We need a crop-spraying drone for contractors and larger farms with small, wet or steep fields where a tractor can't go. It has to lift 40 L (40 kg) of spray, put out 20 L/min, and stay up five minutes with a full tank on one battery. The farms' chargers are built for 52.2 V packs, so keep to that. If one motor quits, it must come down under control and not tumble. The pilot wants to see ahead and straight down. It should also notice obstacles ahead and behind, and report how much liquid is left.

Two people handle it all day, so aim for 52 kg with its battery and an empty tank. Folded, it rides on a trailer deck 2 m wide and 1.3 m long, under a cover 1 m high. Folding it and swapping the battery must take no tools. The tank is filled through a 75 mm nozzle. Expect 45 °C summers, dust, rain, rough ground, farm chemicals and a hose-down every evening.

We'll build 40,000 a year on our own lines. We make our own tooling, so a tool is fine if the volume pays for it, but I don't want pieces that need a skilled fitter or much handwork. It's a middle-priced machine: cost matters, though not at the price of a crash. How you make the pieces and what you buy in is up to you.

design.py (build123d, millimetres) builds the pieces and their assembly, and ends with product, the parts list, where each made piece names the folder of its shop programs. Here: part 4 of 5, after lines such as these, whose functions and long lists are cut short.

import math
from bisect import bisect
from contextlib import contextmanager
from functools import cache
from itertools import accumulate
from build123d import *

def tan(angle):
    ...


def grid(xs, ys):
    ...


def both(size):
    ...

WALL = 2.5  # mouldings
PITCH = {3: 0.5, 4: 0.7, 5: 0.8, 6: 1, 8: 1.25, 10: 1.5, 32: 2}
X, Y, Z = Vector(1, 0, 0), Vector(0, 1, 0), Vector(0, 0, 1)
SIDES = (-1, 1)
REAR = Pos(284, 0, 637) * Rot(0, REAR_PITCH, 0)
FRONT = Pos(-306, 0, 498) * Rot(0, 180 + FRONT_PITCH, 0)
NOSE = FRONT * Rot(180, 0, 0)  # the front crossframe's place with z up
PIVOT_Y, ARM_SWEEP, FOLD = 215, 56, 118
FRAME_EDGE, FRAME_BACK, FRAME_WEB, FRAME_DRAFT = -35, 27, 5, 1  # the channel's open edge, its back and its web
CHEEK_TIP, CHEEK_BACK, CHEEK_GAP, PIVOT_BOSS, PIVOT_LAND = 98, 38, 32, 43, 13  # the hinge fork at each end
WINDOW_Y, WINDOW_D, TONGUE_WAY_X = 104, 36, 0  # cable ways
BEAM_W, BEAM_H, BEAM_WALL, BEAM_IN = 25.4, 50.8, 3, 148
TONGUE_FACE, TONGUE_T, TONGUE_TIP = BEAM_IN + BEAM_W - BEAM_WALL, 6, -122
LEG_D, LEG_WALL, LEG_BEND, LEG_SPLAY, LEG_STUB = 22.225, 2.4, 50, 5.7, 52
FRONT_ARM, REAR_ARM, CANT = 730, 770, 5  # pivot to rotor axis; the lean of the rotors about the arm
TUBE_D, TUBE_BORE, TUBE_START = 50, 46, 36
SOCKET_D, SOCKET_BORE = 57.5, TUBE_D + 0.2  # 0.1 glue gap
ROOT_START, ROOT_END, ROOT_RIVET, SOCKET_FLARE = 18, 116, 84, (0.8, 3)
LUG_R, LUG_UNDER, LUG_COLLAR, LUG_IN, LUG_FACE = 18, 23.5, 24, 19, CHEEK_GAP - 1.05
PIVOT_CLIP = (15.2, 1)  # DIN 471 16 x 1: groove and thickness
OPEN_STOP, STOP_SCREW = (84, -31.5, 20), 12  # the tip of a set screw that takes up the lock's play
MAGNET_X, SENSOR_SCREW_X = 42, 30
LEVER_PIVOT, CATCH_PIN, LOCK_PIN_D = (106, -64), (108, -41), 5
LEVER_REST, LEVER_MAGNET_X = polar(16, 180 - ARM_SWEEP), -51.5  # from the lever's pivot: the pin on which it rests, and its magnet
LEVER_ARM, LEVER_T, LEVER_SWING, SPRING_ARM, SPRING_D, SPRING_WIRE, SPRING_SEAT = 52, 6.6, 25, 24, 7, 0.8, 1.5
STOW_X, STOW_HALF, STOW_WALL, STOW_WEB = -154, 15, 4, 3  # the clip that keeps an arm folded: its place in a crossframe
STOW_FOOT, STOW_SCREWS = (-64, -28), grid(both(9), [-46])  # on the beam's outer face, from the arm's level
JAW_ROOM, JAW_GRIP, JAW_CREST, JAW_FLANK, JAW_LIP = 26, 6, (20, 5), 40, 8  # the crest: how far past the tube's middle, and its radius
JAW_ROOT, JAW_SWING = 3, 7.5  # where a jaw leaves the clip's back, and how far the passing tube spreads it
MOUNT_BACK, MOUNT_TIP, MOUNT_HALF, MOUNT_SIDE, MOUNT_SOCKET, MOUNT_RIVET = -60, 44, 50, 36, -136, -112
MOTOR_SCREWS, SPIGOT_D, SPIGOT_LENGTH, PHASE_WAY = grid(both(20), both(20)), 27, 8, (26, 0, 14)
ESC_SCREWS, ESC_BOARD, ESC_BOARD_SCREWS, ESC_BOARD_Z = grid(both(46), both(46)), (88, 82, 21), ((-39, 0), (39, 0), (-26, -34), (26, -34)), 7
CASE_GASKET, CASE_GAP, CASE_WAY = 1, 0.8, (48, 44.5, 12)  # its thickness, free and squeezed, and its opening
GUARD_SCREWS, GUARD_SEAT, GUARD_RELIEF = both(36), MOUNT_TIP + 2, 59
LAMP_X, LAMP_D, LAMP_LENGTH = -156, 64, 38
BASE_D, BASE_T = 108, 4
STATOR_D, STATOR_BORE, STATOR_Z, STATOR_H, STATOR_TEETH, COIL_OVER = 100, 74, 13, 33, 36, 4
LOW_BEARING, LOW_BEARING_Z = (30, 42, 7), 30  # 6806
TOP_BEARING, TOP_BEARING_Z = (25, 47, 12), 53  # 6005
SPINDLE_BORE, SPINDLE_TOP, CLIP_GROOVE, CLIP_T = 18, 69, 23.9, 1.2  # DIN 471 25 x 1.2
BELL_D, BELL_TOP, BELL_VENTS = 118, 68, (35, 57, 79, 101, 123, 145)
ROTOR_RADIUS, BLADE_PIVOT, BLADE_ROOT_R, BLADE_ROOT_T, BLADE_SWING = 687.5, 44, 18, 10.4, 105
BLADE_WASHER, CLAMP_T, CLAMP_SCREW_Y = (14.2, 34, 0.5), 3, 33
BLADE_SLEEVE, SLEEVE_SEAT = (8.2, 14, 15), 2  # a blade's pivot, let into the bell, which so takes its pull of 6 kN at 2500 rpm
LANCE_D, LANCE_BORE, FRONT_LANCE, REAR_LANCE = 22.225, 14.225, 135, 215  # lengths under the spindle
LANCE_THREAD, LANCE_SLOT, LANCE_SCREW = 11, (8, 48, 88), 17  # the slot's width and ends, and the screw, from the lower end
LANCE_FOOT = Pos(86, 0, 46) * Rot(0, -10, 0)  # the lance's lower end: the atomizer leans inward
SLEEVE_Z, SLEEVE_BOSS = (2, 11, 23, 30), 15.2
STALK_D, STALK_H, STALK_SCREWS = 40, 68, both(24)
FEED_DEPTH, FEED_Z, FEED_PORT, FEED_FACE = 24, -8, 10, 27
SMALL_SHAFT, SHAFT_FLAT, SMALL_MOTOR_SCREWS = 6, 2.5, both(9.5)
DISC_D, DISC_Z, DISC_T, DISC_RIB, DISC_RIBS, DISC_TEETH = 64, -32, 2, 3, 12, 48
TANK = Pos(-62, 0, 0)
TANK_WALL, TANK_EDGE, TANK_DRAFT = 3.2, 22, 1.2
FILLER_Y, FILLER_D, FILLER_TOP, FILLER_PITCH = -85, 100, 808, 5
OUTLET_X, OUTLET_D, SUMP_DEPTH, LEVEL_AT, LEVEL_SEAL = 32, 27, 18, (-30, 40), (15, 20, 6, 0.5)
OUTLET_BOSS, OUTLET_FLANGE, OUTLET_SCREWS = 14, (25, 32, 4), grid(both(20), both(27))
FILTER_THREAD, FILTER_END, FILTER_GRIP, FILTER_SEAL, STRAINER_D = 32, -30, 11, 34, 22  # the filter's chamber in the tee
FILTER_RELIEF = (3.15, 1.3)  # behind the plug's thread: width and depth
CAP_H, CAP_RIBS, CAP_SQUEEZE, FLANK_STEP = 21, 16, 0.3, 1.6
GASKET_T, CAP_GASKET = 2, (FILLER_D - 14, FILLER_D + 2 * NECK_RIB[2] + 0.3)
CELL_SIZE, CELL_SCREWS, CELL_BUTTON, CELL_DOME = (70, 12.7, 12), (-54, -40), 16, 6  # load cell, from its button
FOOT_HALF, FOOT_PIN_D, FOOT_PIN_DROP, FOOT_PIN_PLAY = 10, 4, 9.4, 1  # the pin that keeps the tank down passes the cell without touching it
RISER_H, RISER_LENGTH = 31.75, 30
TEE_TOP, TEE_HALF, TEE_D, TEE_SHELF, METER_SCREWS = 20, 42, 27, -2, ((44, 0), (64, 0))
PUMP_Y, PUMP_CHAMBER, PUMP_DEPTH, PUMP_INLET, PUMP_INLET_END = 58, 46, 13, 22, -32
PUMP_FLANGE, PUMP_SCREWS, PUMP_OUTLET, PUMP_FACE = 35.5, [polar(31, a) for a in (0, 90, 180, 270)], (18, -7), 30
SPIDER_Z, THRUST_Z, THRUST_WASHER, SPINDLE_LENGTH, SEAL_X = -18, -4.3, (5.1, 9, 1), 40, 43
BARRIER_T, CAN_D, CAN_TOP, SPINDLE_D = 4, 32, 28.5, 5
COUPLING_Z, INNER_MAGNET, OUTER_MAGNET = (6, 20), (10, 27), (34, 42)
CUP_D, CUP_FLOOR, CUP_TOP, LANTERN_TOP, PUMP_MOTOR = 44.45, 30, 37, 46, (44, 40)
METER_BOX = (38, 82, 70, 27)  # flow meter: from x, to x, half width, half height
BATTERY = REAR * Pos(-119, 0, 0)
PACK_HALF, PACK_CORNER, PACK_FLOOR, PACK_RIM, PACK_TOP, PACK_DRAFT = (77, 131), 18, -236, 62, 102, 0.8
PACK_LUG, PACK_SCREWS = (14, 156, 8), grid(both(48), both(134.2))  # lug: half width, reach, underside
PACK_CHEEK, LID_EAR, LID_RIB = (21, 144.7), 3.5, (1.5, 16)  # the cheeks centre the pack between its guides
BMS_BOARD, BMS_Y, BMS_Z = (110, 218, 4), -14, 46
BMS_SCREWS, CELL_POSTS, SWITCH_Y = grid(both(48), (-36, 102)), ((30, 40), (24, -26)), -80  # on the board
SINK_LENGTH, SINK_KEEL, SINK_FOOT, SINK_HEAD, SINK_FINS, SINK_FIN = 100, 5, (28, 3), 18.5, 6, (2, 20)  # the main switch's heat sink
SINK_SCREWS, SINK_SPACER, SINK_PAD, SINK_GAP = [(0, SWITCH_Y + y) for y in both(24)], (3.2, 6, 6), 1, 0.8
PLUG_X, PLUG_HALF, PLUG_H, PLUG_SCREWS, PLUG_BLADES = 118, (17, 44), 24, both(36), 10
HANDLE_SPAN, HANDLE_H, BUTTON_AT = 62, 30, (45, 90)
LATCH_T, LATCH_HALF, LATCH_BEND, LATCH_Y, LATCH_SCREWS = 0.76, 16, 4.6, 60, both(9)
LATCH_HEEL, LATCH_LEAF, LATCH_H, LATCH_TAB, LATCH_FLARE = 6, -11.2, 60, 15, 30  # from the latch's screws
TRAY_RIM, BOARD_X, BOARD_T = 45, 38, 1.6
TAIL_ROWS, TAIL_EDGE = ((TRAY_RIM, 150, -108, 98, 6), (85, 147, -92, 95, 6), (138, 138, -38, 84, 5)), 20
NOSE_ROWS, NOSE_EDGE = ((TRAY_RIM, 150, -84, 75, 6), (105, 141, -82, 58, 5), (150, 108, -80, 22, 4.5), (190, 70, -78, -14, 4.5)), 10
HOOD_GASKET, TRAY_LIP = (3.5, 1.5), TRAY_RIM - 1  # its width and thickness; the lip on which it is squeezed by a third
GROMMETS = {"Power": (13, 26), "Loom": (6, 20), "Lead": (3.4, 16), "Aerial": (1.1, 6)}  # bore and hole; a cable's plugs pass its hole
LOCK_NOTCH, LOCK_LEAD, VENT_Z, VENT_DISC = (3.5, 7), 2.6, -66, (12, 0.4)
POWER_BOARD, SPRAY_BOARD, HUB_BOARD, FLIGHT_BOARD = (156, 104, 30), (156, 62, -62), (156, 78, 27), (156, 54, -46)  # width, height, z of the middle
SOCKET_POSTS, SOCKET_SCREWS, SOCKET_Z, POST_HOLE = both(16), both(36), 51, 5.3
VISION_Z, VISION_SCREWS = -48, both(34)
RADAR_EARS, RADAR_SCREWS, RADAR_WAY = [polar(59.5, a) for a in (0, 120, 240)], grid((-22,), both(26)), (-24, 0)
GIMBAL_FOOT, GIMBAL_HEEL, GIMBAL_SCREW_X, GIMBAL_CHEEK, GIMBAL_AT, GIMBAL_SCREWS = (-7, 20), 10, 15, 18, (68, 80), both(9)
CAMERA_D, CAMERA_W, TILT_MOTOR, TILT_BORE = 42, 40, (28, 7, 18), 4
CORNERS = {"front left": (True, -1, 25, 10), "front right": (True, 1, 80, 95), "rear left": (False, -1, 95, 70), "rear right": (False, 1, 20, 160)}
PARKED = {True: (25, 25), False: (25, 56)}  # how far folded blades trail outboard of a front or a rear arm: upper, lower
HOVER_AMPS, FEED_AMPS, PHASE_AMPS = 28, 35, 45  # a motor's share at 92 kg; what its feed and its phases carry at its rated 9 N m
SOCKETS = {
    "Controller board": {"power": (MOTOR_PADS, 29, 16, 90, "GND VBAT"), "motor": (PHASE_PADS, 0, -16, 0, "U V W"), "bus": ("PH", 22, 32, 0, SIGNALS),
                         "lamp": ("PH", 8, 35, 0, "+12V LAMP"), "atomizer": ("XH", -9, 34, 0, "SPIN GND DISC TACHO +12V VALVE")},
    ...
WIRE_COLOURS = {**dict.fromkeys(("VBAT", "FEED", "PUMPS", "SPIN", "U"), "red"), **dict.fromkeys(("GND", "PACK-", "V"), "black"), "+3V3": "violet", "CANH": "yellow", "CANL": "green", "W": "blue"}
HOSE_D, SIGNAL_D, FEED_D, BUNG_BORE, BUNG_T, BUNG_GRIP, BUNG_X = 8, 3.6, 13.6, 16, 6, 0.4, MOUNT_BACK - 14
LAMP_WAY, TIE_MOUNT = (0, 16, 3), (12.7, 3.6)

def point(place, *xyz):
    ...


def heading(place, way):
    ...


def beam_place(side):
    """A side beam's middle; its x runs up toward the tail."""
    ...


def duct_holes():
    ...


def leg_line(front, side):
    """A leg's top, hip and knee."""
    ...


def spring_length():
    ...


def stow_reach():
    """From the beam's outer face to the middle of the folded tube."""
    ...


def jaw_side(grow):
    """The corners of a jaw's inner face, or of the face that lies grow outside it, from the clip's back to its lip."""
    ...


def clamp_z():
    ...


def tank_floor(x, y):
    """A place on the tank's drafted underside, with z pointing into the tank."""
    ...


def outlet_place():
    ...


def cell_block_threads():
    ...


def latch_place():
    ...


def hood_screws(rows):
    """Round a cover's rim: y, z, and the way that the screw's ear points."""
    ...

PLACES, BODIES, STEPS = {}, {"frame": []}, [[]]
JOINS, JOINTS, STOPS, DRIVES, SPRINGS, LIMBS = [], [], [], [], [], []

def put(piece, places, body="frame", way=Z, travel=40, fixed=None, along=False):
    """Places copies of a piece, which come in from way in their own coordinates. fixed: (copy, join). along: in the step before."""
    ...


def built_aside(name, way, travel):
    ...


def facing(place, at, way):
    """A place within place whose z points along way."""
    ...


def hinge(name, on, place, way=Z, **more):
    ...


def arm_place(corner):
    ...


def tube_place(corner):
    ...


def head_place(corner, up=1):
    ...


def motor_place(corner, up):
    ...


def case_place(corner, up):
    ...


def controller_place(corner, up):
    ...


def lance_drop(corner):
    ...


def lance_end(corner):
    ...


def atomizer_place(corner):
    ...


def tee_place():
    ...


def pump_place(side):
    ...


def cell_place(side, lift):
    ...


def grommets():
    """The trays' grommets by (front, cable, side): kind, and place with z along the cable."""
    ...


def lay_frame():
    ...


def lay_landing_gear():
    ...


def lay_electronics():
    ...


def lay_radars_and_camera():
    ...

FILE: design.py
def lay_motor(corner, up):
    arm, rotor, at = corner + " arm", f"{corner} {'upper' if up > 0 else 'lower'} rotor", motor_place(corner, up)
    spun = at * Rot(0, 0, up * CORNERS[corner][2 if up > 0 else 3])
    put("Motor grommet", at * Pos(*PHASE_WAY[:2], -6.1), arm, -Z, 14, (f"Motor mount-{len(PLACES['Motor mount'])}", "press"))
    with built_aside(rotor + " stator", heading(at, Z), 40):
        base = put("Motor base", at, arm)
        stator = put("Stator", at, arm, travel=70, fixed=(base, "glue"))
    put("Screw M5x10", [at * Pos(*spot, BASE_T) for spot in MOTOR_SCREWS], arm, travel=70)
    with built_aside(rotor, heading(at, Z), 80):
        bell = put("Motor bell", spun, rotor)
        magnets = put("Magnet ring", spun, rotor, -Z, 60, (bell, "glue"))
        for size, z in (("Lower", LOW_BEARING_Z), ("Upper", TOP_BEARING_Z)):
            put(size + " bearing outer ring", at * Pos(0, 0, z), rotor, travel=60, fixed=(bell, "press"))
            put(size + " bearing inner ring", at * Pos(0, 0, z), arm, fixed=(base, "press"), along=True)  # a push fit, so that the bell draws off
            if z == LOW_BEARING_Z:
                put("Bearing spacer", at * Pos(0, 0, z + LOW_BEARING[2]), rotor, travel=60)
    put("Circlip", at * Pos(0, 0, TOP_BEARING_Z + TOP_BEARING[2]), arm, travel=10)
    hinge(rotor, arm, at, Z * up)
    DRIVES.append({"joint": rotor, "by": [stator, magnets], "rated": 9, "peak": 18, "speed": 15000})  # 48 rpm/V: 0.2 N m per A


def lay_rotor(corner, up):
    rotor = f"{corner} {'upper' if up > 0 else 'lower'} rotor"
    spun = motor_place(corner, up) * Rot(0, 0, up * CORNERS[corner][2 if up > 0 else 3])
    pivots = [spun * Rot(0, 0, angle) * Pos(BLADE_PIVOT, 0, BELL_TOP) for angle in (0, 180)]
    hand = "Anticlockwise blade" if rotor_hand(corner, up) > 0 else "Clockwise blade"
    put("Blade sleeve", [pivot * Pos(0, 0, -SLEEVE_SEAT) for pivot in pivots], rotor)
    washers, blades = put("Blade washer", pivots, rotor), []
    for letter, pivot, washer in zip("AB", pivots, washers):
        name = rotor.replace("rotor", "blade " + letter)
        root = pivot * Pos(0, 0, BLADE_WASHER[2] + BLADE_ROOT_T / 2) * Rot(90 - 90 * up, 0, 0)
        with built_aside(name, heading(pivot, Z), 40):
            core = put(hand + " core", root, name)
            blades.append((name, put(hand, root, name, fixed=(core, "overmould"))))
        hinge(name, rotor, pivot, Z * up, range=both(BLADE_SWING), holds_by=[washer, blades[-1][1]])
    put("Blade pad", [pivot * Pos(0, 0, BLADE_WASHER[2] + BLADE_ROOT_T) for pivot in pivots], rotor)
    clamp = put("Blade clamp", spun, rotor)
    put("Blade bolt", [pivot * Pos(0, 0, clamp_z() + CLAMP_T - BELL_TOP) for pivot in pivots], rotor)
    put("Screw M5x25", [spun * Pos(0, y, clamp_z() + CLAMP_T) for y in both(CLAMP_SCREW_Y)], rotor)
    STOPS.extend({"joint": name, "at": end, "between": [blade, clamp]} for name, blade in blades for end in both(BLADE_SWING))


def rotor_hand(corner, up):
    """1 if it turns anticlockwise seen from above: diagonal rotors turn alike, coaxial ones against each other."""
    front, side = CORNERS[corner][:2]
    return up * side * (1 if front else -1)

def lay_atomizer(corner):
    arm, disc, at = corner + " arm", corner + " disc", atomizer_place(corner)
    with built_aside(corner + " atomizer", heading(lance_end(corner), -Z), 60):
        put("Atomizer head", at, arm)
        motor = [put("Atomizer motor", at, arm), put("Atomizer shaft", at, disc, along=True)]
        put("Screw M3x8", [facing(at, (0, y, -WALL), -Z) for y in SMALL_MOTOR_SCREWS], arm)
        put("Solenoid valve", at * Pos(FEED_FACE, 0, FEED_Z), arm, X)  # screwed in with thread sealant
        put("Atomizer stalk", at, arm, travel=100)
        put("Tapping screw 2.9", [facing(at, (0, y, -WALL), -Z) for y in STALK_SCREWS], arm)
        with built_aside(disc, heading(at, -Z), 30):
            lower = put("Spray disc", at * Pos(0, 0, DISC_Z), disc)
            put("Disc cover", at * Pos(0, 0, DISC_Z + DISC_T + DISC_RIB), disc, fixed=(lower, "weld"))  # ultrasonic, on the ribs
        put("Screw M3x8", facing(at, (0, 0, DISC_Z), -Z), disc)
    put("Screw M4x8", facing(at * LANCE_FOOT, (0, SLEEVE_BOSS, LANCE_SCREW), Y), arm)
    hinge(disc, arm, at)
    DRIVES.append({"joint": disc, "by": motor, "rated": 0.1, "peak": 0.2, "speed": 84000})  # 6 L/min at 9000 rpm takes 0.096 N m


def clip_jaws(corner):
    return [f"{corner} clip jaw {letter}" for letter in "AB"]


def parked(corner):
    """Rotors and blades as they are laid for folding, the lock squeezed open, and the clip's jaws as the tube spreads them."""
    pose = {corner + " lock": LEVER_SWING} | dict.fromkeys(clip_jaws(corner), JAW_SWING)
    for deck, drawn, trail in zip(("upper", "lower"), CORNERS[corner][2:], PARKED[CORNERS[corner][0]]):
        outboard = math.copysign(1, heading(head_place(corner), Y).dot(heading(arm_place(corner), Y)))
        pose |= {f"{corner} {deck} rotor": 90 + outboard * trail - drawn, f"{corner} {deck} blade A": 90, f"{corner} {deck} blade B": -90}
    return pose


def lay_arm_clip(corner, tube):
    front, side = CORNERS[corner][:2]
    at = (FRONT if front else REAR) * Pos(STOW_X, side * (BEAM_IN + BEAM_W), 0) * Rot(0, 0, 90 - 90 * side)
    clip, back = put("Arm clip", at, way=Y), jaw_side(STOW_WALL)[0][0]
    put("Tapping screw 4.2", [facing(at, (x, STOW_WALL, z), Y) for x, z in STOW_SCREWS])
    for jaw, up in zip(clip_jaws(corner), SIDES):
        low, high = sorted((up * JAW_ROOT, up * (JAW_ROOM + STOW_WALL + 1)))
        LIMBS.append({"name": jaw, "of": clip, "box": [(-STOW_HALF - 1, back, low), (STOW_HALF + 1, stow_reach() + TUBE_D, high)],
                      "at": point(at, 0, back + STOW_WALL / 2, up * JAW_ROOT), "axis": heading(at, X * up), "range": [0, JAW_SWING]})


def lay_arm(corner):
    front, side = CORNERS[corner][:2]
    arm, lock, at, head, frame = corner + " arm", corner + " lock", arm_place(corner), head_place(corner), "Crossframe-2" if front else "Crossframe-1"
    other = corner.replace("front", "rear") if front else corner.replace("rear", "front")
    first = parked(other) | parked(corner) | ({} if front else {other + " arm": FOLD})
    hinge(arm, "frame", at, range=[0, FOLD], after=first)
    fold = JOINTS[-1]
    put("Frame bung", facing(FRONT if front else REAR, (TONGUE_WAY_X, side * (TONGUE_FACE - (TONGUE_T + BUNG_T) / 2), 0), Y * side), travel=12, fixed=(frame, "press"))
    with built_aside(arm, heading(at, Y), 120):
        tube = put(corner.capitalize() + " arm tube", tube_place(corner), arm)
        root = put("Arm root", at, arm, -X, 100, (tube, "glue"))
        catch = put("Catch pin", at * Pos(*CATCH_PIN, -10), arm, fixed=(root, "press"))
        put("Lock magnet", facing(at, (MAGNET_X, -29, 0), -Y), arm, fixed=(root, "glue"))
        put("Red lamp lens" if front else "Green lamp lens", facing(head, (MOUNT_SOCKET + 3, 0, 0), -X), arm, -Z, 130, (tube, "glue"))
        put("LED band", facing(head, (LAMP_X, 0, 0), X), arm, travel=120, fixed=(tube, "glue"))
        put("Tube bung", head * Plane((BUNG_X - BUNG_T / 2, 0, 0), Y, X).location, arm, fixed=(tube, "press"))
        mount = put("Motor mount", head, arm, X, 100, (tube, "glue"))
        put("Mount vent", facing(head, (GUARD_SEAT - 2.5, 0, 0), X), arm, travel=8, fixed=(mount, "glue"))  # self-adhesive
        put("Blind rivet", [facing(at, (ROOT_RIVET, s * SOCKET_D / 2, 0), Y * s) for s in SIDES] + [facing(head, (MOUNT_RIVET, s * SOCKET_D / 2, 0), Y * s) for s in SIDES], arm)
        for up in (1, -1):
            lay_motor(corner, up)
            lay_rotor(corner, up)
        put("Spindle plug", motor_place(corner, 1) * Pos(0, 0, SPINDLE_TOP), arm, fixed=(f"Motor base-{len(PLACES['Motor base']) - 1}", "press"))
        stem = put("Front lance" if front else "Rear lance", head * Pos(0, 0, -MOUNT_HALF - SPINDLE_TOP), arm, -Z, 120)
        put("Lance nut", head * Pos(0, 0, SPIGOT_LENGTH - MOUNT_HALF), arm, travel=12)
        put("Lance collar", head * Pos(0, 0, SPIGOT_LENGTH - MOUNT_HALF + 5), arm, travel=12, fixed=(stem, "press"))
        lay_atomizer(corner)
    lugs = [facing(at, (0, 0, s * LUG_IN), Z * s) for s in SIDES]
    put("Pivot pin", lugs, arm)
    put("Pivot circlip", [lug * Pos(0, 0, -PIVOT_CLIP[1]) for lug in lugs], arm, -Z, 6)
    tip = facing(at, OPEN_STOP, -Y)
    stop = put("Stop screw", tip * Pos(0, 0, STOP_SCREW))
    put("Stop nut", tip * Pos(0, 0, CHEEK_BACK + OPEN_STOP[1]))
    pivot = at * Pos(*LEVER_PIVOT)
    rest = put("Lever pin", pivot * Pos(*LEVER_REST, -10), fixed=(frame, "press"))
    with built_aside(lock, heading(pivot, X), 20):
        lever = put("Lock lever", pivot, lock)
        put("Lever magnet", pivot * Pos(LEVER_MAGNET_X, 0, -1.5), lock, fixed=(lever, "glue"))
    put("Lever pin", pivot * Pos(0, 0, -10), fixed=(frame, "press"))
    seat = facing(pivot, (-SPRING_ARM, 4, 0), Y)
    SPRINGS.append({"copy": put("Lock spring", seat, way=heading(seat.inverse() * at, -X), travel=20), "from": ["frame", point(seat, 0, 0, spring_length())], "to": [lock, seat.position]})
    hinge(lock, "frame", pivot, -Z, range=[0, LEVER_SWING])
    fold["holds_by"] = [lever, catch]
    lay_arm_clip(corner, tube)
    STOPS.extend([{"joint": arm, "at": 0, "between": [root, stop]}, {"joint": arm, "at": FOLD, "between": [root, root.replace("Arm root", "Fold buffer")]},
                  {"joint": lock, "at": 0, "between": [lever, rest]}, {"joint": lock, "at": LEVER_SWING, "between": [lever, frame]}])


def lay_pump(side, tee):
    pump, at = "left pump" if side < 0 else "right pump", pump_place(side)
    put("Pump housing", at, fixed=(tee, "weld"))  # spin-welded
    with built_aside(pump + " wet end", heading(at, Z), 30):
        barrier = put("Pump barrier", at)
        put("Pump spindle", at * Pos(0, 0, CAN_TOP - 1.5 - SPINDLE_LENGTH), way=-Z, fixed=(barrier, "press"))
        put("Pump O-ring", at * Pos(0, 0, 0.78), way=-Z)
        with built_aside(pump + " impeller", heading(at, -Z), 40):
            impeller = put("Impeller", at, pump)
            inner = put("Impeller magnet", at * Pos(0, 0, COUPLING_Z[0]), pump, fixed=(impeller, "glue"))
        put("Thrust washer", at * Pos(0, 0, THRUST_Z), way=-Z)
    with built_aside(pump + " drive", heading(at, Z), 40):
        put("Pump lantern", at)
        motor = [put("Pump motor", at * Pos(0, 0, LANTERN_TOP)), put("Pump shaft", at * Pos(0, 0, CUP_FLOOR), pump, along=True)]
        put("Screw M3x8", [facing(at, (0, y, LANTERN_TOP - WALL), -Z) for y in SMALL_MOTOR_SCREWS], travel=50)
        cup = put("Magnet cup", at, pump, -Z, fixed=(motor[1], "press"))
        JOINS.append([inner, put("Drive magnet", at * Pos(0, 0, COUPLING_Z[0]), pump, -Z, fixed=(cup, "glue")), "magnet"])  # they pull across the can's wall and turn as one
    put("Tapping screw 3.5", [at * Pos(*spot, BARRIER_T + 3) for spot in PUMP_SCREWS])
    hinge(pump, "frame", at)
    DRIVES.append({"joint": pump, "by": motor, "rated": 0.15, "peak": 0.3, "speed": 54000})


def lay_tank():
    floor, mouth = TANK * outlet_place(), TANK * Pos(0, FILLER_Y, FILLER_TOP)
    sensor, (*_, flange) = TANK * tank_floor(*LEVEL_AT), OUTLET_FLANGE
    buttons = [(side, Pos(point(cell_place(side, lift), 0, 0, CELL_BUTTON)) * Rot(0, TANK_DRAFT if lift else -TANK_DRAFT, 0)) for side, lift in grid(SIDES, (RISER_H, 0))]
    with built_aside("tank", Z, 580):
        tank = put("Tank", TANK)
        for k, (_, button) in enumerate(buttons, 1):
            JOINS.append([put("Tank foot", button, way=-Z, fixed=(tank, "weld")), f"Load cell-{k}", "rests"])  # hot-plate welded
        put("Outlet boss", floor, way=-Z, fixed=(tank, "weld"))
        seal = put("Level seal", sensor, way=-Z, fixed=(tank, "press"))
        put("Level sensor", sensor, way=-Z, travel=50, fixed=(seal, "press"))
        with built_aside("pump set", heading(floor, -Z), 40):
            tee = put("Outlet tee", tee_place())
            for side in SIDES:
                lay_pump(side, tee)
            with built_aside("flow meter", heading(tee_place(), X), 50):
                put("Flow meter", tee_place())
                put("Outlet O-ring", [facing(pump_place(side), (SEAL_X, *PUMP_OUTLET), -X) for side in SIDES], travel=10)
            put("Screw M4x12", [facing(tee_place(), (x, y, TEE_SHELF - 3.6 + (x - 3) * tan(0.6)), -Z) for x, y in METER_SCREWS])
            put("Filter O-ring", tee_place() * Pos(0, 0, TEE_TOP - 0.78))
        put("Outlet screw", [facing(tee_place(), (x, y, TEE_TOP - flange + (abs(x) - 3) * tan(0.6)), -Z) for x, y in OUTLET_SCREWS], travel=60)
        end = tee_place() * Pos(0, 0, FILTER_END)
        put("Strainer", end, way=-Z, travel=60)
        with built_aside("filter plug", heading(end, -Z), 20):
            put("Filter plug", end)
            put("Filter O-ring", end * Pos(0, 0, -0.78))
    for k, (side, button) in enumerate(buttons, 1):
        put("Foot pin", button * Plane((0, side * (FOOT_HALF - 0.2), -FOOT_PIN_DROP), X, Y * side).location, travel=28, fixed=(f"Tank foot-{k}", "snap"))
    with built_aside("tank cap", Z, 20):
        cap = put("Tank cap", mouth * Pos(0, 0, GASKET_T - CAP_SQUEEZE), "tank cap")
        put("Cap gasket", mouth * Pos(0, 0, -CAP_SQUEEZE), "tank cap", -Z, fixed=(cap, "press"))
        put("Tank vent", mouth * Pos(0, 0, GASKET_T - CAP_SQUEEZE + 3), "tank cap", fixed=(cap, "press"))
    STEPS[-1][-1] |= {"lead": FILLER_PITCH, "at": mouth.position}
    JOINTS.append({"name": "tank cap", "type": "screw", "on": "frame", "moves": "tank cap", "at": mouth.position, "axis": Z, "pitch": FILLER_PITCH, "range": [0, 1260], "comes_out": True})


def lay_controllers(corner):
    arm = corner + " arm"
    for up in (1, -1):
        case, board = case_place(corner, up), controller_place(corner, up)
        with built_aside(f"{corner} {'upper' if up > 0 else 'lower'} controller", heading(case, Z), 60):
            sink = put("Controller case", case, arm)
            put("Thermal pad", case * Pos(0, -SOCKETS["Controller board"]["motor"][2], ESC_BOARD_Z), arm, -Z, fixed=(sink, "glue"))  # self-adhesive
            put("Controller board", board, arm)
            put("Screw M3x8", [board * Pos(*spot, BOARD_T) for spot in ESC_BOARD_SCREWS], arm)
            put("Case gasket", case * Pos(0, 0, -CASE_GASKET), arm, -Z, fixed=(sink, "glue"))  # self-adhesive
        put("Screw M3x10", [case * Pos(*spot, 3) for spot in ESC_SCREWS], arm)


def lay_covers():
    for side in SIDES:
        duct = beam_place(side) * Rot(0, 0, 90 - 90 * side)
        put("Cable duct", duct, way=-Z)
        put("Tapping screw 2.9", [facing(duct, at, Y) for at, *_ in duct_holes()])
    for corner in CORNERS:
        lay_controllers(corner)
        put("Motor guard", head_place(corner), corner + " arm", X, 60)
        put("Screw M4x8", [facing(head_place(corner), (GUARD_SEAT + WALL, 0, z), X) for z in GUARD_SCREWS], corner + " arm", travel=60)
    for (front, *_), (kind, place) in grommets().items():
        put(kind + " grommet", place, travel=10, **({"way": X} if kind == "Lock" else {"way": -Z, "fixed": ("Nose tray-1" if front else "Tail tray-1", "press")}))
    for end, name in ((REAR, "Tail"), (NOSE, "Nose")):  # both are self-adhesive
        put("Tray vent", facing(end, (FRAME_BACK, 0, VENT_Z), -X), travel=8, fixed=(name + " tray-1", "glue"))
        put(name + " gasket", end * Plane.YZ.offset(TRAY_LIP).location, fixed=(name + " tray-1", "glue"))
    put("Tail cover", REAR, way=X, travel=110)
    with built_aside("nose", heading(NOSE, X), 110):
        put("Nose cover", NOSE)
        put("Vision module", NOSE * Pos(NOSE_ROWS[-1][0], 0, VISION_Z), way=X)
        put("Screw M4x8", [facing(NOSE, (NOSE_ROWS[-1][0] - WALL, y, VISION_Z), -X) for y in VISION_SCREWS], travel=160)
    put("Tapping screw 2.9", [facing(end, (TRAY_RIM + WALL, y, z), X) for end, rows in ((REAR, TAIL_ROWS), (NOSE, NOSE_ROWS)) for y, z, _ in hood_screws(rows)])


def lay_battery():
    board = BATTERY * Pos(0, BMS_Y, BMS_Z + BOARD_T)
    with built_aside("battery", heading(BATTERY, Z), 420):
        tub = put("Battery tub", BATTERY, "battery")
        put("Cell block", BATTERY, "battery", travel=320, fixed=(tub, "glue"))  # potted
        put("Battery board", board * Pos(0, 0, -BOARD_T), "battery")
        put("Screw M3x8", [board * Pos(*spot) for spot in BMS_SCREWS], "battery")
        put("Screw M5x10", [board * Pos(*spot) for spot in CELL_POSTS], "battery")
        put("Sink spacer", [board * Pos(*spot) for spot in SINK_SCREWS], "battery")
        with built_aside("battery sink", heading(BATTERY, Z), 40):
            sink = put("Battery sink", board * Pos(0, SWITCH_Y), "battery")
            put("Sink pad", board * Pos(0, SWITCH_Y), "battery", -Z, fixed=(sink, "glue"))  # self-adhesive
        put("Screw M3x16", [board * Pos(*spot, SINK_SPACER[2] + SINK_FOOT[1]) for spot in SINK_SCREWS], "battery", travel=20)
        with built_aside("battery lid", heading(BATTERY, Z), 80):
            lid = put("Battery lid", BATTERY, "battery")
            put("Battery handle", BATTERY * Pos(0, 0, PACK_TOP), "battery")
            put("Tapping screw 4.2", [facing(BATTERY, (0, y, PACK_TOP - WALL), -Z) for y in both(HANDLE_SPAN)], "battery", travel=60)
            put("Power button", BATTERY * Pos(*BUTTON_AT, PACK_TOP), "battery")
            put("Button nut", facing(BATTERY, (*BUTTON_AT, PACK_TOP - WALL), -Z), "battery", travel=60)
            plug = put("Battery plug", BATTERY * Pos(PLUG_X, 0, PACK_RIM), "battery", -Z)
            put("Tapping screw 3.5", [facing(BATTERY, (PLUG_X, y, PACK_RIM + PLUG_H - 7), -Z) for y in PLUG_SCREWS], "battery")
        JOINS.extend([[lid, tub, "glue"], [lid, sink, "glue"], [plug, tub, "glue"]])  # beads of sealant close the case
        put("Tapping screw 2.9", [BATTERY * Pos(*spot, PACK_RIM + LID_EAR) for spot in PACK_SCREWS], "battery")
    root = LATCH_BEND + 1
    LIMBS.append({"name": "battery latch", "of": "Battery latch-1", "box": [(-LATCH_HALF - 1, LATCH_LEAF - 1, root), (LATCH_HALF + 1, 0, LATCH_H + LATCH_TAB)],
                  "at": point(latch_place(), 0, LATCH_LEAF, root), "axis": heading(latch_place(), -X), "range": [0, 6]})
    JOINTS.append({"name": "battery", "type": "slide", "on": "frame", "moves": "battery", "at": BATTERY.position, "axis": heading(BATTERY, Z), "range": [0, 420], "comes_out": True,
                   "after": {"battery latch": 6}, "holds_by": "hand"})  # lifted out by its handle
    STOPS.append({"joint": "battery", "at": 0, "between": [tub, "Battery guide-1"]})


def lay_out():
    lay_frame()
    lay_landing_gear()
    lay_electronics()
    for corner in CORNERS:
        lay_arm(corner)
    lay_radars_and_camera()
    lay_tank()
    lay_covers()
    lay_battery()


def copies(piece, shape):
    return [Compound.cast(shape.wrapped.Moved(place.wrapped)) for place in PLACES[piece]]


# ---------------------------------------------------------------- pieces

def made(folder, material, finish, **more):
    return {"folder": folder, "material": material, "finish": finish, **more}


def bought(name, material, finish, grams, *threads, **more):
    return {"bought": name, "material": material, "finish": finish, "grams": grams, **({"threads": list(threads)} if threads else {}), **more}


def thread(d, at, way, length, male=False, pitch=None):
    return {"male": male, "d": d, "pitch": pitch or PITCH[d], "from": Vector(at), "to": Vector(at) + way * length}


def piece_list():
    cast, alloy, sheet, nylon, wet, cover_plastic = "aluminium A380", "aluminium 6061-T6", "aluminium 5052-H32", "PA6-GF30", "PP-GF30", "ASA"
    dark, black, grey, pale, anodised, origin = "#24272b paint", "#1d1f22 plastic", "#8f979c plastic", "#b4b8b8 plastic", "black anodised", (0, 0, 0)
    outrunner = "frameless outrunner motor set 100 x 33, 48 rpm/V, 52 V 4 kW peak"
    spinner, pump, tilt = "sealed brushless motor 28 x 86 with PWM driver, 52 V 150 W", "sealed brushless pump motor 44 x 40 with PWM driver, 52 V 150 W", "hollow-shaft gimbal motor 2804 with encoder and driver, 12 V 2 W"
    small_face = [thread(3, (0, y, 0), Z, 7) for y in SMALL_MOTOR_SCREWS]
    return {
        "Crossframe": made("crossframe", cast, "#4a4d4f paint"),
        "Side beam": made("side_beam", alloy, "grey anodised"),
        "Cable duct": made("cable_duct", "ASA", "#5a5e60 plastic"),
        "Left hoop": made("left_hoop", alloy, dark),
        "Right hoop": made("right_hoop", alloy, dark),
        "Leg flange": made("leg_flange", sheet, dark),
        "Bar saddle": made("bar_saddle", nylon, black),
        "Front crossbar": made("front_crossbar", alloy, anodised),
        "Rear crossbar": made("rear_crossbar", alloy, anodised),
        "Arm root": made("arm_root", cast, dark),
        "Lock lever": made("lock_lever", cast, "#8f979c paint"),
        "Lock spring": made("lock_spring", "stainless steel 304", "stainless steel"),
        "Arm clip": made("arm_clip", nylon, black),
        "Frame bung": made("frame_bung", "rubber EPDM", "black rubber"),
        "Tube bung": bought("sealing bung 16 x 46 x 6 with a second hole of 3, gel-lined", "rubber EPDM", "black rubber", 11),
        "Motor mount": made("motor_mount", cast, dark),
        "Motor guard": made("motor_guard", "PA6", "#2b2e33 plastic"),
        "Controller case": made("controller_case", cast, dark),
        "Controller board": made("controller_board", "FR4", "green"),
        "Thermal pad": made("thermal_pad", "silicone", "grey rubber"),
        "Case gasket": made("case_gasket", "rubber EPDM", "black rubber"),
        "Red lamp lens": made("lamp_lens", "PC", "#d8323a plastic"),
        "Green lamp lens": made("lamp_lens", "PC", "#3fc45a plastic"),
        "Motor base": made("motor_base", cast, dark),
        "Motor bell": made("motor_bell", cast, dark),
        "Bearing spacer": made("bearing_spacer", alloy, "aluminium"),
        "Blade clamp": made("blade_clamp", cast, dark),
        "Anticlockwise blade": made("anticlockwise_blade", nylon, "#35383b plastic"),
        "Clockwise blade": made("clockwise_blade", nylon, "#35383b plastic"),
        "Anticlockwise blade core": made("anticlockwise_core", nylon, "#35383b plastic"),
        "Clockwise blade core": made("clockwise_core", nylon, "#35383b plastic"),
        "Front lance": made("front_lance", alloy, anodised),
        "Rear lance": made("rear_lance", alloy, anodised),
        "Atomizer stalk": made("atomizer_stalk", nylon, black),
        "Atomizer head": made("atomizer_head", wet, black),
        "Spray disc": made("spray_disc", "acetal (POM)", black),
        "Disc cover": made("disc_cover", "acetal (POM)", black),
        "Tank": made("tank", "HDPE", "#e9e2c8 plastic"),
        "Tank foot": made("tank_foot", "HDPE", "#e9e2c8 plastic"),
        "Tank cap": made("tank_cap", "PP", black),
        "Cap gasket": made("cap_gasket", "rubber FKM", "black rubber"),
        "Outlet boss": made("outlet_boss", "HDPE", "#e9e2c8 plastic"),
        "Outlet tee": made("outlet_tee", wet, black, threads=[thread(FILTER_THREAD, (0, 0, FILTER_END), Z, FILTER_GRIP + 3)]),
        "Filter plug": made("filter_plug", wet, black, threads=[thread(FILTER_THREAD, (0, 0, FILTER_RELIEF[0]), Z, FILTER_GRIP - FILTER_RELIEF[0], True)]),
        "Pump housing": made("pump_housing", wet, black),
        "Pump barrier": made("pump_barrier", wet, black),
        "Impeller": made("impeller", "PPS-GF40", "#7a6a4a plastic"),
        "Magnet cup": made("magnet_cup", alloy, "aluminium"),
        "Pump lantern": made("pump_lantern", nylon, black),
        "Cell riser": made("cell_riser", alloy, "grey anodised"),
        "Battery tub": made("battery_tub", "PC-ABS V0", "#5d6164 plastic"),
        "Battery lid": made("battery_lid", "PC-ABS V0", pale),
        "Battery handle": made("battery_handle", nylon, pale),
        "Battery board": made("battery_board", "FR4", "green"),
        "Battery guide": made("battery_guide", sheet, anodised),
        "Battery latch": made("battery_latch", "stainless spring steel 301", "stainless steel", flexible=True),
        "Battery sink": made("battery_sink", alloy, "grey anodised"),
        "Sink pad": made("sink_pad", "silicone", "grey rubber"),
        "Tail tray": made("tail_tray", "PC-ABS V0", grey),
        "Nose tray": made("nose_tray", "PC-ABS V0", grey),
        "Tail gasket": made("tail_gasket", "foam", "black rubber"),
        "Nose gasket": made("nose_gasket", "foam", "black rubber"),
        "Tail cover": made("tail_cover", cover_plastic, "#9ba6ab plastic"),
        "Nose cover": made("nose_cover", cover_plastic, "#9ba6ab plastic"),
        "Power board": made("power_board", "FR4", "green"),
        "Spray board": made("spray_board", "FR4", "green"),
        "Hub board": made("hub_board", "FR4", "green"),
        "Flight board": made("flight_board", "FR4", "green"),
        "Flight cover": made("flight_cover", cast, "aluminium"),
        "Radar base": made("radar_base", cast, dark),
        "Radar gasket": made("radar_gasket", "foam", "black rubber"),
        "Radome": made("radome", cover_plastic, pale),
        "Radar pedestal": made("radar_pedestal", nylon, grey),
        "Radar hanger": made("radar_hanger", sheet, anodised),
        "Bar clamp": made("bar_clamp", nylon, black),
        "Camera bracket": made("camera_bracket", sheet, anodised),
        **{f"{end} {side} arm tube": bought(f"roll-wrapped carbon fibre tube 50 x 46 x {arm + MOUNT_BACK - TUBE_START}, drilled", "carbon fibre", "#15171b plastic", grams)
           for end, arm, grams in (("Front", FRONT_ARM, 296), ("Rear", REAR_ARM, 315)) for side in ("left", "right")},
        "Stator": bought(outrunner, "copper on silicon steel", "copper", 760),
        "Magnet ring": bought(outrunner, "steel and NdFeB", dark, 400),
        "Lower bearing outer ring": bought("sealed ball bearing 6806-2RS 30 x 42 x 7", "bearing steel", "ground steel", 15),
        "Lower bearing inner ring": bought("sealed ball bearing 6806-2RS 30 x 42 x 7", "bearing steel", "ground steel", 10),
        "Upper bearing outer ring": bought("sealed ball bearing 6005-2RS 25 x 47 x 12", "bearing steel", "ground steel", 52),
        "Upper bearing inner ring": bought("sealed ball bearing 6005-2RS 25 x 47 x 12", "bearing steel", "ground steel", 28),
        "Circlip": bought("shaft circlip DIN 471 25 x 1.2, groove 23.9 x 1.3", "stainless spring steel", "stainless steel", 2, flexible=True),
        "Blade washer": bought("PTFE washer 14.2 x 34 x 0.5", "PTFE", "white plastic", 0.9),
        "Blade pad": bought("rubber washer 14.2 x 22 x 2.5, 70 Shore A, faced with 0.5 of PTFE", "rubber EPDM", "black rubber", 0.8),
        "Blade sleeve": bought("ground spacer sleeve 8.2 x 14 h6 x 15, hardened", "stainless steel 420", "ground steel", 12),
        "Blade bolt": {"bought": "ISO4762 M8x30 with locking patch", "finish": "zinc steel"},
        "Pivot pin": bought("headed clevis pin 16 g6 x 28 with circlip groove, hardened and ground", "stainless steel 420", "stainless steel", 52),
        "Pivot circlip": bought("shaft circlip DIN 471 16 x 1, groove 15.2 x 1.1", "stainless spring steel", "stainless steel", 0.7, flexible=True),
        "Beam dowel": {"bought": "ISO2338 8x14", "finish": "stainless steel"},
        "Stop screw": {"bought": "ISO4026 M6x12", "finish": "stainless steel"},
        "Stop nut": {"bought": "ISO4035 M6", "finish": "stainless steel"},
        "Pivot bush": bought("flanged composite bush 16 x 18 x 12, flange 24", "mild steel strip with sintered bronze and PTFE lining", "tin-plated steel", 6.5),
        "Catch pin": {"bought": "ISO2338 5x20", "finish": "stainless steel"},
        "Lever pin": {"bought": "ISO2338 5x20", "finish": "stainless steel"},
        "Pump spindle": {"bought": "ISO2338 5x40", "material": "stainless steel 316", "finish": "stainless steel"},
        "Thrust washer": bought("ceramic thrust washer 5.1 x 9 x 1", "alumina ceramic", "white", 0.2),
        "Lock magnet": {"bought": "MAGNET 6x3"},
        "Lever magnet": {"bought": "MAGNET 4x3"},
        "Lock sensor": bought("potted twin Hall switch with lead, 3.3 V, both in series", "PBT", black, 8),
        "Fold buffer": bought("rubber stop buffer 20 x 20, M6 x 10 stud", "rubber", "black rubber", 14, thread(6, origin, -Z, 10, True)),
        "Blind rivet": bought("steel blind rivet 4 x 10, dome, zinc steel, grip 4.5 to 6.5", "mild steel", "zinc steel", 1.4, set=True),
        "Tube insert": bought("knurled tube insert M6 for a 16 mm bore", "aluminium", "aluminium", 8, thread(6, origin, Z, 16)),
        "LED band": bought("flexible LED strip 12 V 2 W", "polyimide", "white plastic", 4, flexible=True),
        "Motor grommet": bought("rubber sleeve grommet 11 x 14 x 10.5, gel-lined", "rubber EPDM", "black rubber", 0.7),
        "Camera grommet": bought("rubber sleeve grommet 3.6 x 5 x 3", "rubber EPDM", "black rubber", 0.1),
        **{kind + " grommet": bought(f"split sealing grommet {bore} x {hole}, gel-lined", "rubber EPDM", "black rubber", round(hole ** 2 / 200, 1)) for kind, (bore, hole) in GROMMETS.items()},
        "Lock grommet": bought("slide-in sealing grommet 7 x 7, slit", "rubber EPDM", "black rubber", 0.4),
        **dict.fromkeys(("Tray vent", "Radar vent", "Mount vent"), bought("self-adhesive membrane vent 12 mm, on a polyester ring", "PET", "white plastic", 0.1)),
        "Tie mount": bought("self-adhesive cable tie mount 12.7 x 12.7", "PA66", black, 0.4),
        "Spindle plug": bought("ribbed hole plug 18 mm", "LDPE", black, 1.2),
        "Lance nut": bought("thin nut M18 x 1, 22 across flats", "stainless steel", "stainless steel", 6, thread(18, origin, Z, 5, False, 1)),
        "Lance collar": bought("slit sealing collar 18 x 22 x 10, gel-filled", "rubber EPDM", "black rubber", 3),
        "Atomizer motor": bought(spinner, "aluminium", anodised, 156, *small_face),
        "Atomizer shaft": bought(spinner, "stainless steel", "stainless steel", 14, thread(3, (0, 0, DISC_Z + DISC_T + 1), Z, 8)),
        "Solenoid valve": bought("solenoid valve 2/2 normally closed, 12 V 3 W, FKM, M10 stem", "PPS", "#3a3d40 plastic", 60, thread(FEED_PORT, origin, -X, 8, True)),
        "Pump motor": bought(pump, "aluminium", anodised, 204, *small_face),
        "Pump shaft": bought(pump, "stainless steel", "stainless steel", 11),
        "Impeller magnet": bought("encapsulated ring magnet 27 x 10 x 14, 6 poles", "NdFeB", "dark grey", 48),
        "Drive magnet": bought("ring magnet 42 x 34 x 14, 6 poles", "NdFeB", "nickel", 50),
        "Pump O-ring": {"bought": "ORING 48x2", "material": "rubber FKM"},
        "Outlet O-ring": {"bought": "ORING 10x2", "material": "rubber FKM"},
        "Filter O-ring": {"bought": "ORING 34x2", "material": "rubber FKM"},
        "Strainer": bought("strainer cartridge 22 x 50, 50 mesh (0.3 mm) of stainless steel 316", "PP", "#2f62b5 plastic", 6),
        "Flow meter": bought("two-channel electromagnetic flow meter 12 V 1 W, pulse outputs, push-in hose couplings", "PP", black, 210, *(thread(4, (x, y, TEE_SHELF), Z, 11) for x, y in METER_SCREWS)),
        "Level sensor": bought("push-in float level switch 15 mm, fitted from outside", "PP", "white plastic", 12),
        "Level seal": bought("rubber sleeve grommet 15 x 20 x 6", "rubber FKM", "black rubber", 2),
        "Foot pin": bought("ball detent pin 4 x 20 with knob", "stainless steel", "stainless steel", 5),
        "Clamp nut": {"bought": "ISO4032 M4", "finish": "stainless steel"},
        "Tank vent": bought("press-in rubber breather valve 12 mm", "rubber FKM", "black rubber", 2),
        "Load cell": bought("sealed bar load cell 50 kg with load button and cross hole", "aluminium", "aluminium", 28),
        "Cell block": bought("lithium pouch cell block 14S, 52.2 V 30 Ah, with thermistor and 400 A time-lag fuse", "lithium polymer", "aluminium", 10600,
                             *(thread(d, at, -Z, 10) for d, at in cell_block_threads())),
        "Battery plug": bought("blade connector 10-way 300 A, 650 A for 10 s, female, floating contacts", "PBT", black, 110),
        "Battery socket": bought("blade connector 10-way 300 A, 650 A for 10 s, male, with M5 posts", "PBT and brass", black, 170, *(thread(5, (BOARD_X, y, SOCKET_Z), -X, 12) for y in SOCKET_POSTS),
                                 *(thread(4, (FRAME_BACK, y, SOCKET_Z), -X, 10) for y in SOCKET_SCREWS)),
        "Power button": bought("sealed push button 16 mm, 60 V 0.1 A", "stainless steel", "stainless steel", 12, thread(16, origin, -Z, 12, True, 1)),
        "Button nut": bought("panel nut M16 x 1", "brass", "nickel", 3, thread(16, origin, Z, 3, False, 1)),
        "Sink spacer": bought("aluminium spacer 3.2 x 6 x 6", "aluminium", "aluminium", 0.3),
        "Radar module": bought("phased-array radar module 24 GHz, 12 V 18 W, CAN", "aluminium and laminate", "dark grey", 330, *(thread(4, (x, y, 0), Z, 10) for x, y in RADAR_SCREWS)),
        "Tilt stator": bought(tilt, "aluminium", anodised, 24, *(thread(3, (x, 0, 0), Z, 6.5) for x in GIMBAL_SCREWS)),
        "Tilt rotor": bought(tilt, "aluminium", anodised, 16, thread(6, (0, 0, TILT_MOTOR[2]), Z, 6, True)),
        "Camera": bought("sealed camera 12 MP with its own H.265 encoder and USB 2 host, 12 V 2 W", "aluminium and glass", black, 55, thread(6, origin, Z, 8)),
        "Vision module": bought("twin stereo camera module with its own depth processor, 12 V 4 W, CAN", "PC and glass", pale, 130, *(thread(4, (0, y, 0), X, 10) for y in VISION_SCREWS)),
        "RTK antenna": bought("RTK satellite antenna with receiver, 12 V 1 W, CAN", "ASA", "#6f777d plastic", 45),
        "Link antenna": bought("stub antenna 2.4 and 5.8 GHz, M6 stud, with lead", "TPU", black, 18, thread(6, origin, -Z, 6, True)),
        **{f"Screw {size}": {"bought": f"ISO7380 {size} with locking patch", "finish": "stainless steel"} for size in
           ("M3x8", "M3x10", "M3x16", "M4x8", "M4x10", "M4x12", "M5x10", "M5x25", "M6x10", "M6x40")},
        **{name: {"bought": "TAPPING " + size, "finish": "stainless steel"} for name, size in
           (("Tapping screw 2.9", "2.9x9.5"), ("Tapping screw 3.5", "3.5x16"), ("Tapping screw 4.2", "4.2x13"), ("Outlet screw", "4.2x16"), ("Cell screw", "4.2x19"), ("Riser screw", "4.2x50"))},
    }


# ---------------------------------------------------------------- wiring
# Rails: VBAT, 52.2 V from the battery's switches, 230 A in hover at 92 kg; the battery's button opens them, which stops all drives.
#   Each rotor motor: its controller board, fused 70 A, by an XT90 pair in the arm harness (28 A in hover, 77 A for seconds); three phase leads; no brake, no encoder.
#   Its commands: a throttle line of its own in the arm's screened cable; CAN at 500 kbit/s, ended on the flight and power boards, reports and stands in reserve.
#   Each atomizer motor (52 V, fused 3 A), valve (12 V, shut without power) and lamp (12 V): the arm's upper controller board, arm harness.
#   PUMPS, 52.2 V fused 5 A: both pump motors, by the tail link and the payload harness, which parts at a sealed plug on the rear right leg.
#   Tail 12 V, 2 A from the power board: spray board, flow meter, rear radar, RTK antennas. Nose 12 V, 2.7 A by the trunk: front radar.
#   Their converters are fused 1.5 A each, and start once the battery's precharge is over.
#   Either of the two feeds the hub and flight boards, gimbal and cameras through a diode; each unit outside has a resettable fuse.
#   3.3 V of the spray and hub boards: load cells, lock sensors and the level switch, each on its own lead.

def socket(board, name, copy=1, **more):
    return {"board": f"{board}-{copy}", "ref": f"J{list(SOCKETS[board]).index(name) + 1}", **more}


def lead(copy, place, at, out, row, by="lead", **more):
    return {"on": copy, "by": by, "at": point(place, *at), "out": heading(place, out), "row": heading(place, row), **more}


def hold(place, at, along, **how):
    return {"at": point(place, *at), "along": heading(place, along).normalized(), **how}


def path(place, side, *spots):
    return [point(place, x, side * y, z) for x, y, z in spots]


def cores(nets, start, end, gauge, amps, first=(1, 1)):
    """A silicone wire for each net, pin by pin; signals take a thin one."""
    wires = []
    for k, net in enumerate(nets.split()):
        colour = "orange" if net.endswith("12V") else WIRE_COLOURS.get(net.split(">")[0].split("_")[0], "white")
        signal = colour in ("white", "yellow", "green")
        wires.append([net, f"{start}.{first[0] + k}", f"{end}.{first[1] + k}", f"AWG{max(gauge, 26) if signal else gauge} silicone {colour}", 0.05 if signal else amps])
    return wires


def sleeved(*via):
    return {"via": list(via), "cover": "sleeve"}


def nets_of(board, name):
    return SOCKETS[board][name][-1]


def single_lead(name, board, plug, unit, way, holds=None, gauge=26, amps=0.1, after="@tank", cover="sleeve", **more):
    """A unit's own lead to one socket; way lists the free lengths, points and holds from the unit on."""
    return {"name": name, "after": after, "ends": {"unit": unit, "plug": socket(board, plug, **more)}, "holds": holds or {},
            "runs": [{"via": ["unit", *way, "plug"], **({"cover": cover} if gauge > 12 else {})}], "wires": cores(nets_of(board, plug), "plug", "unit", gauge, amps)}


@cache
def tie_mounts():
    """The place of each mount, with x along its cable, and the copy that it sticks to."""
    mounts = {}
    for k, side in enumerate(SIDES):
        beam, rows = f"Side beam-{k + 1}", {"fore": (-150, 4, -1), "aft": (135, 4, -1), "front cell": (-228, 0, 1), "rear cell": (142, 4, 1), "beam end": (232, 4, 1)}
        for name, (x, y, up) in (rows | ({"trunk fore": (-132, -7, -1), "trunk aft": (154, -7, -1)} if side > 0 else {})).items():
            mounts[name, side] = beam_place(side) * Plane((x, side * y, up * BEAM_H / 2), X, Z * up).location, beam
        mounts["hose", side] = REAR * Plane((-78, side * BEAM_IN, -14), (2, 0, 1), Y * -side).location, beam
    return mounts


def mount_tie(name, side, d):
    return hold(tie_mounts()[name, side][0], (0, 0, TIE_MOUNT[1] + d / 2 + 0.2), X, tie=f"Tie mount-{list(tie_mounts()).index((name, side)) + 1}")


def sealed(*way):
    """The hold of one of the trays' grommets, which closes round its cable once that is laid."""
    kind, place = grommets()[way]
    copy = f"{kind} grommet-{[key for key, (other, _) in grommets().items() if other == kind].index(way) + 1}"
    return hold(place, (-LOCK_NOTCH[1] / 2, 0, 0) if kind == "Lock" else (0, 0, WALL / 2), Z, by=copy, after=copy)


def leg_tie(front, side, z, d):
    _, hip, knee = leg_line(front, side)
    on_leg = knee + (hip - knee) * ((z - knee.Z) / (hip.Z - knee.Z))
    return hold(Pos(on_leg), (0, -side * (LEG_D + d + 0.6) / 2, 0), hip - knee, tie="Left hoop-1" if side < 0 else "Right hoop-1")

def arm_harness(corner):
    """Power, bus and hose run together through the hinge and the tube; the hose, 8 x 6, goes on down the lance."""
    (front, side), n = CORNERS[corner][:2], list(CORNERS).index(corner) + 1
    frame, end, head, spinner, tee = FRONT if front else REAR, "front" if front else "rear", head_place(corner), atomizer_place(corner), tee_place()
    x0, x1, w, _ = METER_BOX
    nipple = (((x0 + x1) / 2, side * (w + 6), 0), Y * side) if front else ((x1 + 6, side * (PUMP_Y + PUMP_OUTLET[1]), 0), X)
    ends = {"bus": socket("Hub board", f"arm {-side}") if front else socket("Power board", f"arm {side}"),
            "meter": lead("Flow meter-1", tee, *nipple, Z, "fitting"), "feed": lead(f"Solenoid valve-{n}", spinner, (FEED_FACE + 27, 0, FEED_Z), X, Y, "fitting")}
    ends["strip"] = hold(head, (-42, 2, 0), X, by="strip", body=corner + " arm")
    holds = {"hinge": hold(frame, (TONGUE_WAY_X, side * (TONGUE_FACE - TONGUE_T / 2), 0), Y, by=f"Frame bung-{n}"), "tube": hold(head, (BUNG_X, 0, 0), X, by=f"Tube bung-{n}"),
             "tail": sealed(False, "feed" if front else "arm", side)}
    runs = [["hinge", 715 if front else 750, *path(arm_place(corner), 1, (0, 4, 0), (60, 0, 0), (300, 0, 0), (560, 0, 0)), "tube"], ["tube", 32, "strip"],
            ["tube", 260 + lance_drop(corner), *path(head, 1, (-36, -6, 2), (-10, -2, -9), (0, 0, -33), (2.5, 0, -70)), *path(lance_end(corner), 1, (2.5, 0, 90), (1, 0, 0)), *path(spinner, 1, (90, 0, 22), (80, 0, -1)), "feed"]]
    if front:
        holds |= {"fore": mount_tie("fore", side, FEED_D), "aft": mount_tie("aft", side, FEED_D), "nose": sealed(True, "arm", -side), "leg": leg_tie(True, side, 335, HOSE_D)}
        runs += [{"via": ["hinge", 210, *path(FRONT, side, (-9, 142, 0), (-30, 131, 0), (-55, 135, 14), (-80, 153, 22)), "fore", 285, "aft",
                          200, *path(REAR, side, (-100, 163, -68), (-50, 150, -63), (-10, 128, -57)), "tail"], "cover": "braid"},
                 ["hinge", 85, *path(FRONT, side, (0, 135, 0), (6, 112, 0)), "nose", 120, *path(FRONT, side, (66, 102, 0), (84, 80, 0)), "bus"],
                 ["meter", 460, *path(tee, side, (54, 112, 4), (22, 136, 28), (-40, 138, 50), (-170, 142, 48), (-255, 156, 56)), "leg",
                  275, *path(FRONT, side, (-25, 150, 115), (-58, 118, 75), (-50, 106, 25), (-15, 122, 6)), "hinge"]]
    else:
        holds |= {"beam": mount_tie("hose", side, HOSE_D)}
        runs += [["hinge", 84, *path(REAR, side, (0, 135, 0), (6, 112, 0)), "tail"], ["tail", 150, *path(REAR, side, (66, 108, 18), (88, 88, 50)), "bus"],
                 ["meter", 510, *path(tee, side, (125, 62, 10), (150, 140, 100)), *path(REAR, side, (-135, 152, -170), (-116, 140, -55)), "beam", 105, *path(REAR, side, (-36, 134, -2), (-10, 142, 0)), "hinge"]]
    nets = nets_of("Hub board" if front else "Power board", f"arm {-side if front else side}").split()
    wires = [[net + (">RETURN" if net == "GND" else ""), f"strip.{pin}", f"{deck} bus.{to}", f"AWG28 silicone {WIRE_COLOURS[net]}", 0.05]
             for deck in ("upper", "lower") for net, pin, to in (("CANH", 1, 1), ("CANL", 2, 2), ("GND", 5, 4))]
    for up, deck, copy, pin in ((1, "upper", 2 * n - 1, 3), (-1, "lower", 2 * n, 4)):
        plug, own = f"{end} {up} {side}", head_place(corner, up)
        z = POWER_BOARD[2] + SOCKETS["Power board"][plug][2]
        ends |= {deck + " plug": socket("Power board", plug, keyed="all eight carry the same rail"), deck: socket("Controller board", "power", copy), deck + " bus": socket("Controller board", "bus", copy)}
        runs += [["tail", (155 if front else 143) + 4 * up, *path(REAR, side, (96, 92, z - 8), (94, 64, z)), deck + " plug"], ["tube", 135, *path(own, 1, (-42, 10, 6), (-14, 6, 4), (8, 4, 10), (21, 18, 16)), deck],
                 {"via": ["strip", 94, *path(own, 1, (-28, 2, 4), (-10, 14, 24), (12, 18, 30)), deck + " bus"], "cover": "twisted"}]
        wires += cores(f"GND FEED_{copy}>VBAT", deck + " plug", deck, 10, FEED_AMPS) + cores(f"{nets[pin - 1]}>THROTTLE", "strip", deck + " bus", 28, 0, (pin, 3))
    signals = {"kind": "5x0.14 screened twisted-pair cable", "d": SIGNAL_D, "from": "bus", "to": "strip",
               "cores": [[net, str(k), str(k), WIRE_COLOURS.get(net, "white" if k % 2 else "grey"), 0.05] for k, net in enumerate(nets, 1)]}
    return {"name": corner + " arm", "after": "@tank", "ends": ends, "holds": holds, "runs": runs, "wires": wires, "cables": [signals, {"kind": "black PU hose", "d": HOSE_D, "from": "meter", "to": "feed"}]}


def head_leads(corner):
    n, head, spinner, drop = list(CORNERS).index(corner) + 1, head_place(corner), atomizer_place(corner), lance_drop(corner)
    lamp = lead(f"LED band-{n}", head, (LAMP_X, 0, TUBE_D / 2), -Z, Y, pitch=1.5)
    way = [90, *path(head, 1, (LAMP_X + 8, 0, 16), (-110, 0, 16)), "bung", 120, *path(head, 1, (-40, 0, 24), (-12, 4, 38), (2, 18, 36))]
    holds = {"bung": hold(head, (BUNG_X, 0, LAMP_WAY[1]), X, by=f"Tube bung-{n}")}
    yield single_lead(corner + " lamp", "Controller board", "lamp", lamp, way, holds, 24, 0.2, cover="twisted", copy=2 * n - 1, keyed="red housing", fitted_in_place=True)
    yield {"name": corner + " atomizer", "after": "@tank",
           "ends": {"plug": socket("Controller board", "atomizer", 2 * n - 1, fitted_in_place=True), "disc": lead(f"Atomizer motor-{n}", spinner, (16, 0, STALK_H + 9), X, Y, pitch=1.5),
                    "valve": lead(f"Solenoid valve-{n}", spinner, (FEED_FACE + 11, 12, 30), Y, X, pitch=1.5)},
           "holds": {"slot": hold(lance_end(corner), (-LANCE_D / 2 - 6, 0, LANCE_SLOT[1] + 16), (1, 0, 1.5))},
           "runs": [{"via": ["plug", 130 + drop, *path(head, 1, (-16, 12, 28), (-2, -2, 16), (2, 4, -20), (-2, 4, -60)), *path(lance_end(corner), 1, (-4.5, 0, 95), (-9, 0, 77)), "slot"], "cover": "twisted"},
                    sleeved("slot", 55, *path(spinner, 1, (42, 0, 83)), "disc"), sleeved("slot", 95, *path(spinner, 1, (52, 12, 82), (42, 24, 46)), "valve")],
           "wires": cores("SPIN GND DISC TACHO", "plug", "disc", 24, 2.2) + cores("+12V VALVE", "plug", "valve", 26, 0.25, (5, 1))}
    for up, deck in ((1, "upper"), (-1, "lower")):
        copy = 2 * n - (up > 0)
        star = lead(f"Stator-{copy}", motor_place(corner, up), (PHASE_WAY[0] + 4, 0, STATOR_Z + STATOR_H - 7), -Z, Y, pitch=5.4)
        way = [42, "grommet", 120, *path(head_place(corner, up), 1, (29, 2, 20), (20, 7, -4), (0, 16, -15))]
        holds = {"grommet": hold(motor_place(corner, up), (*PHASE_WAY[:2], -1), Z, by=f"Motor grommet-{copy}")}
        yield single_lead(f"{corner} {deck} motor", "Controller board", "motor", star, way, holds, 10, PHASE_AMPS, copy=copy)
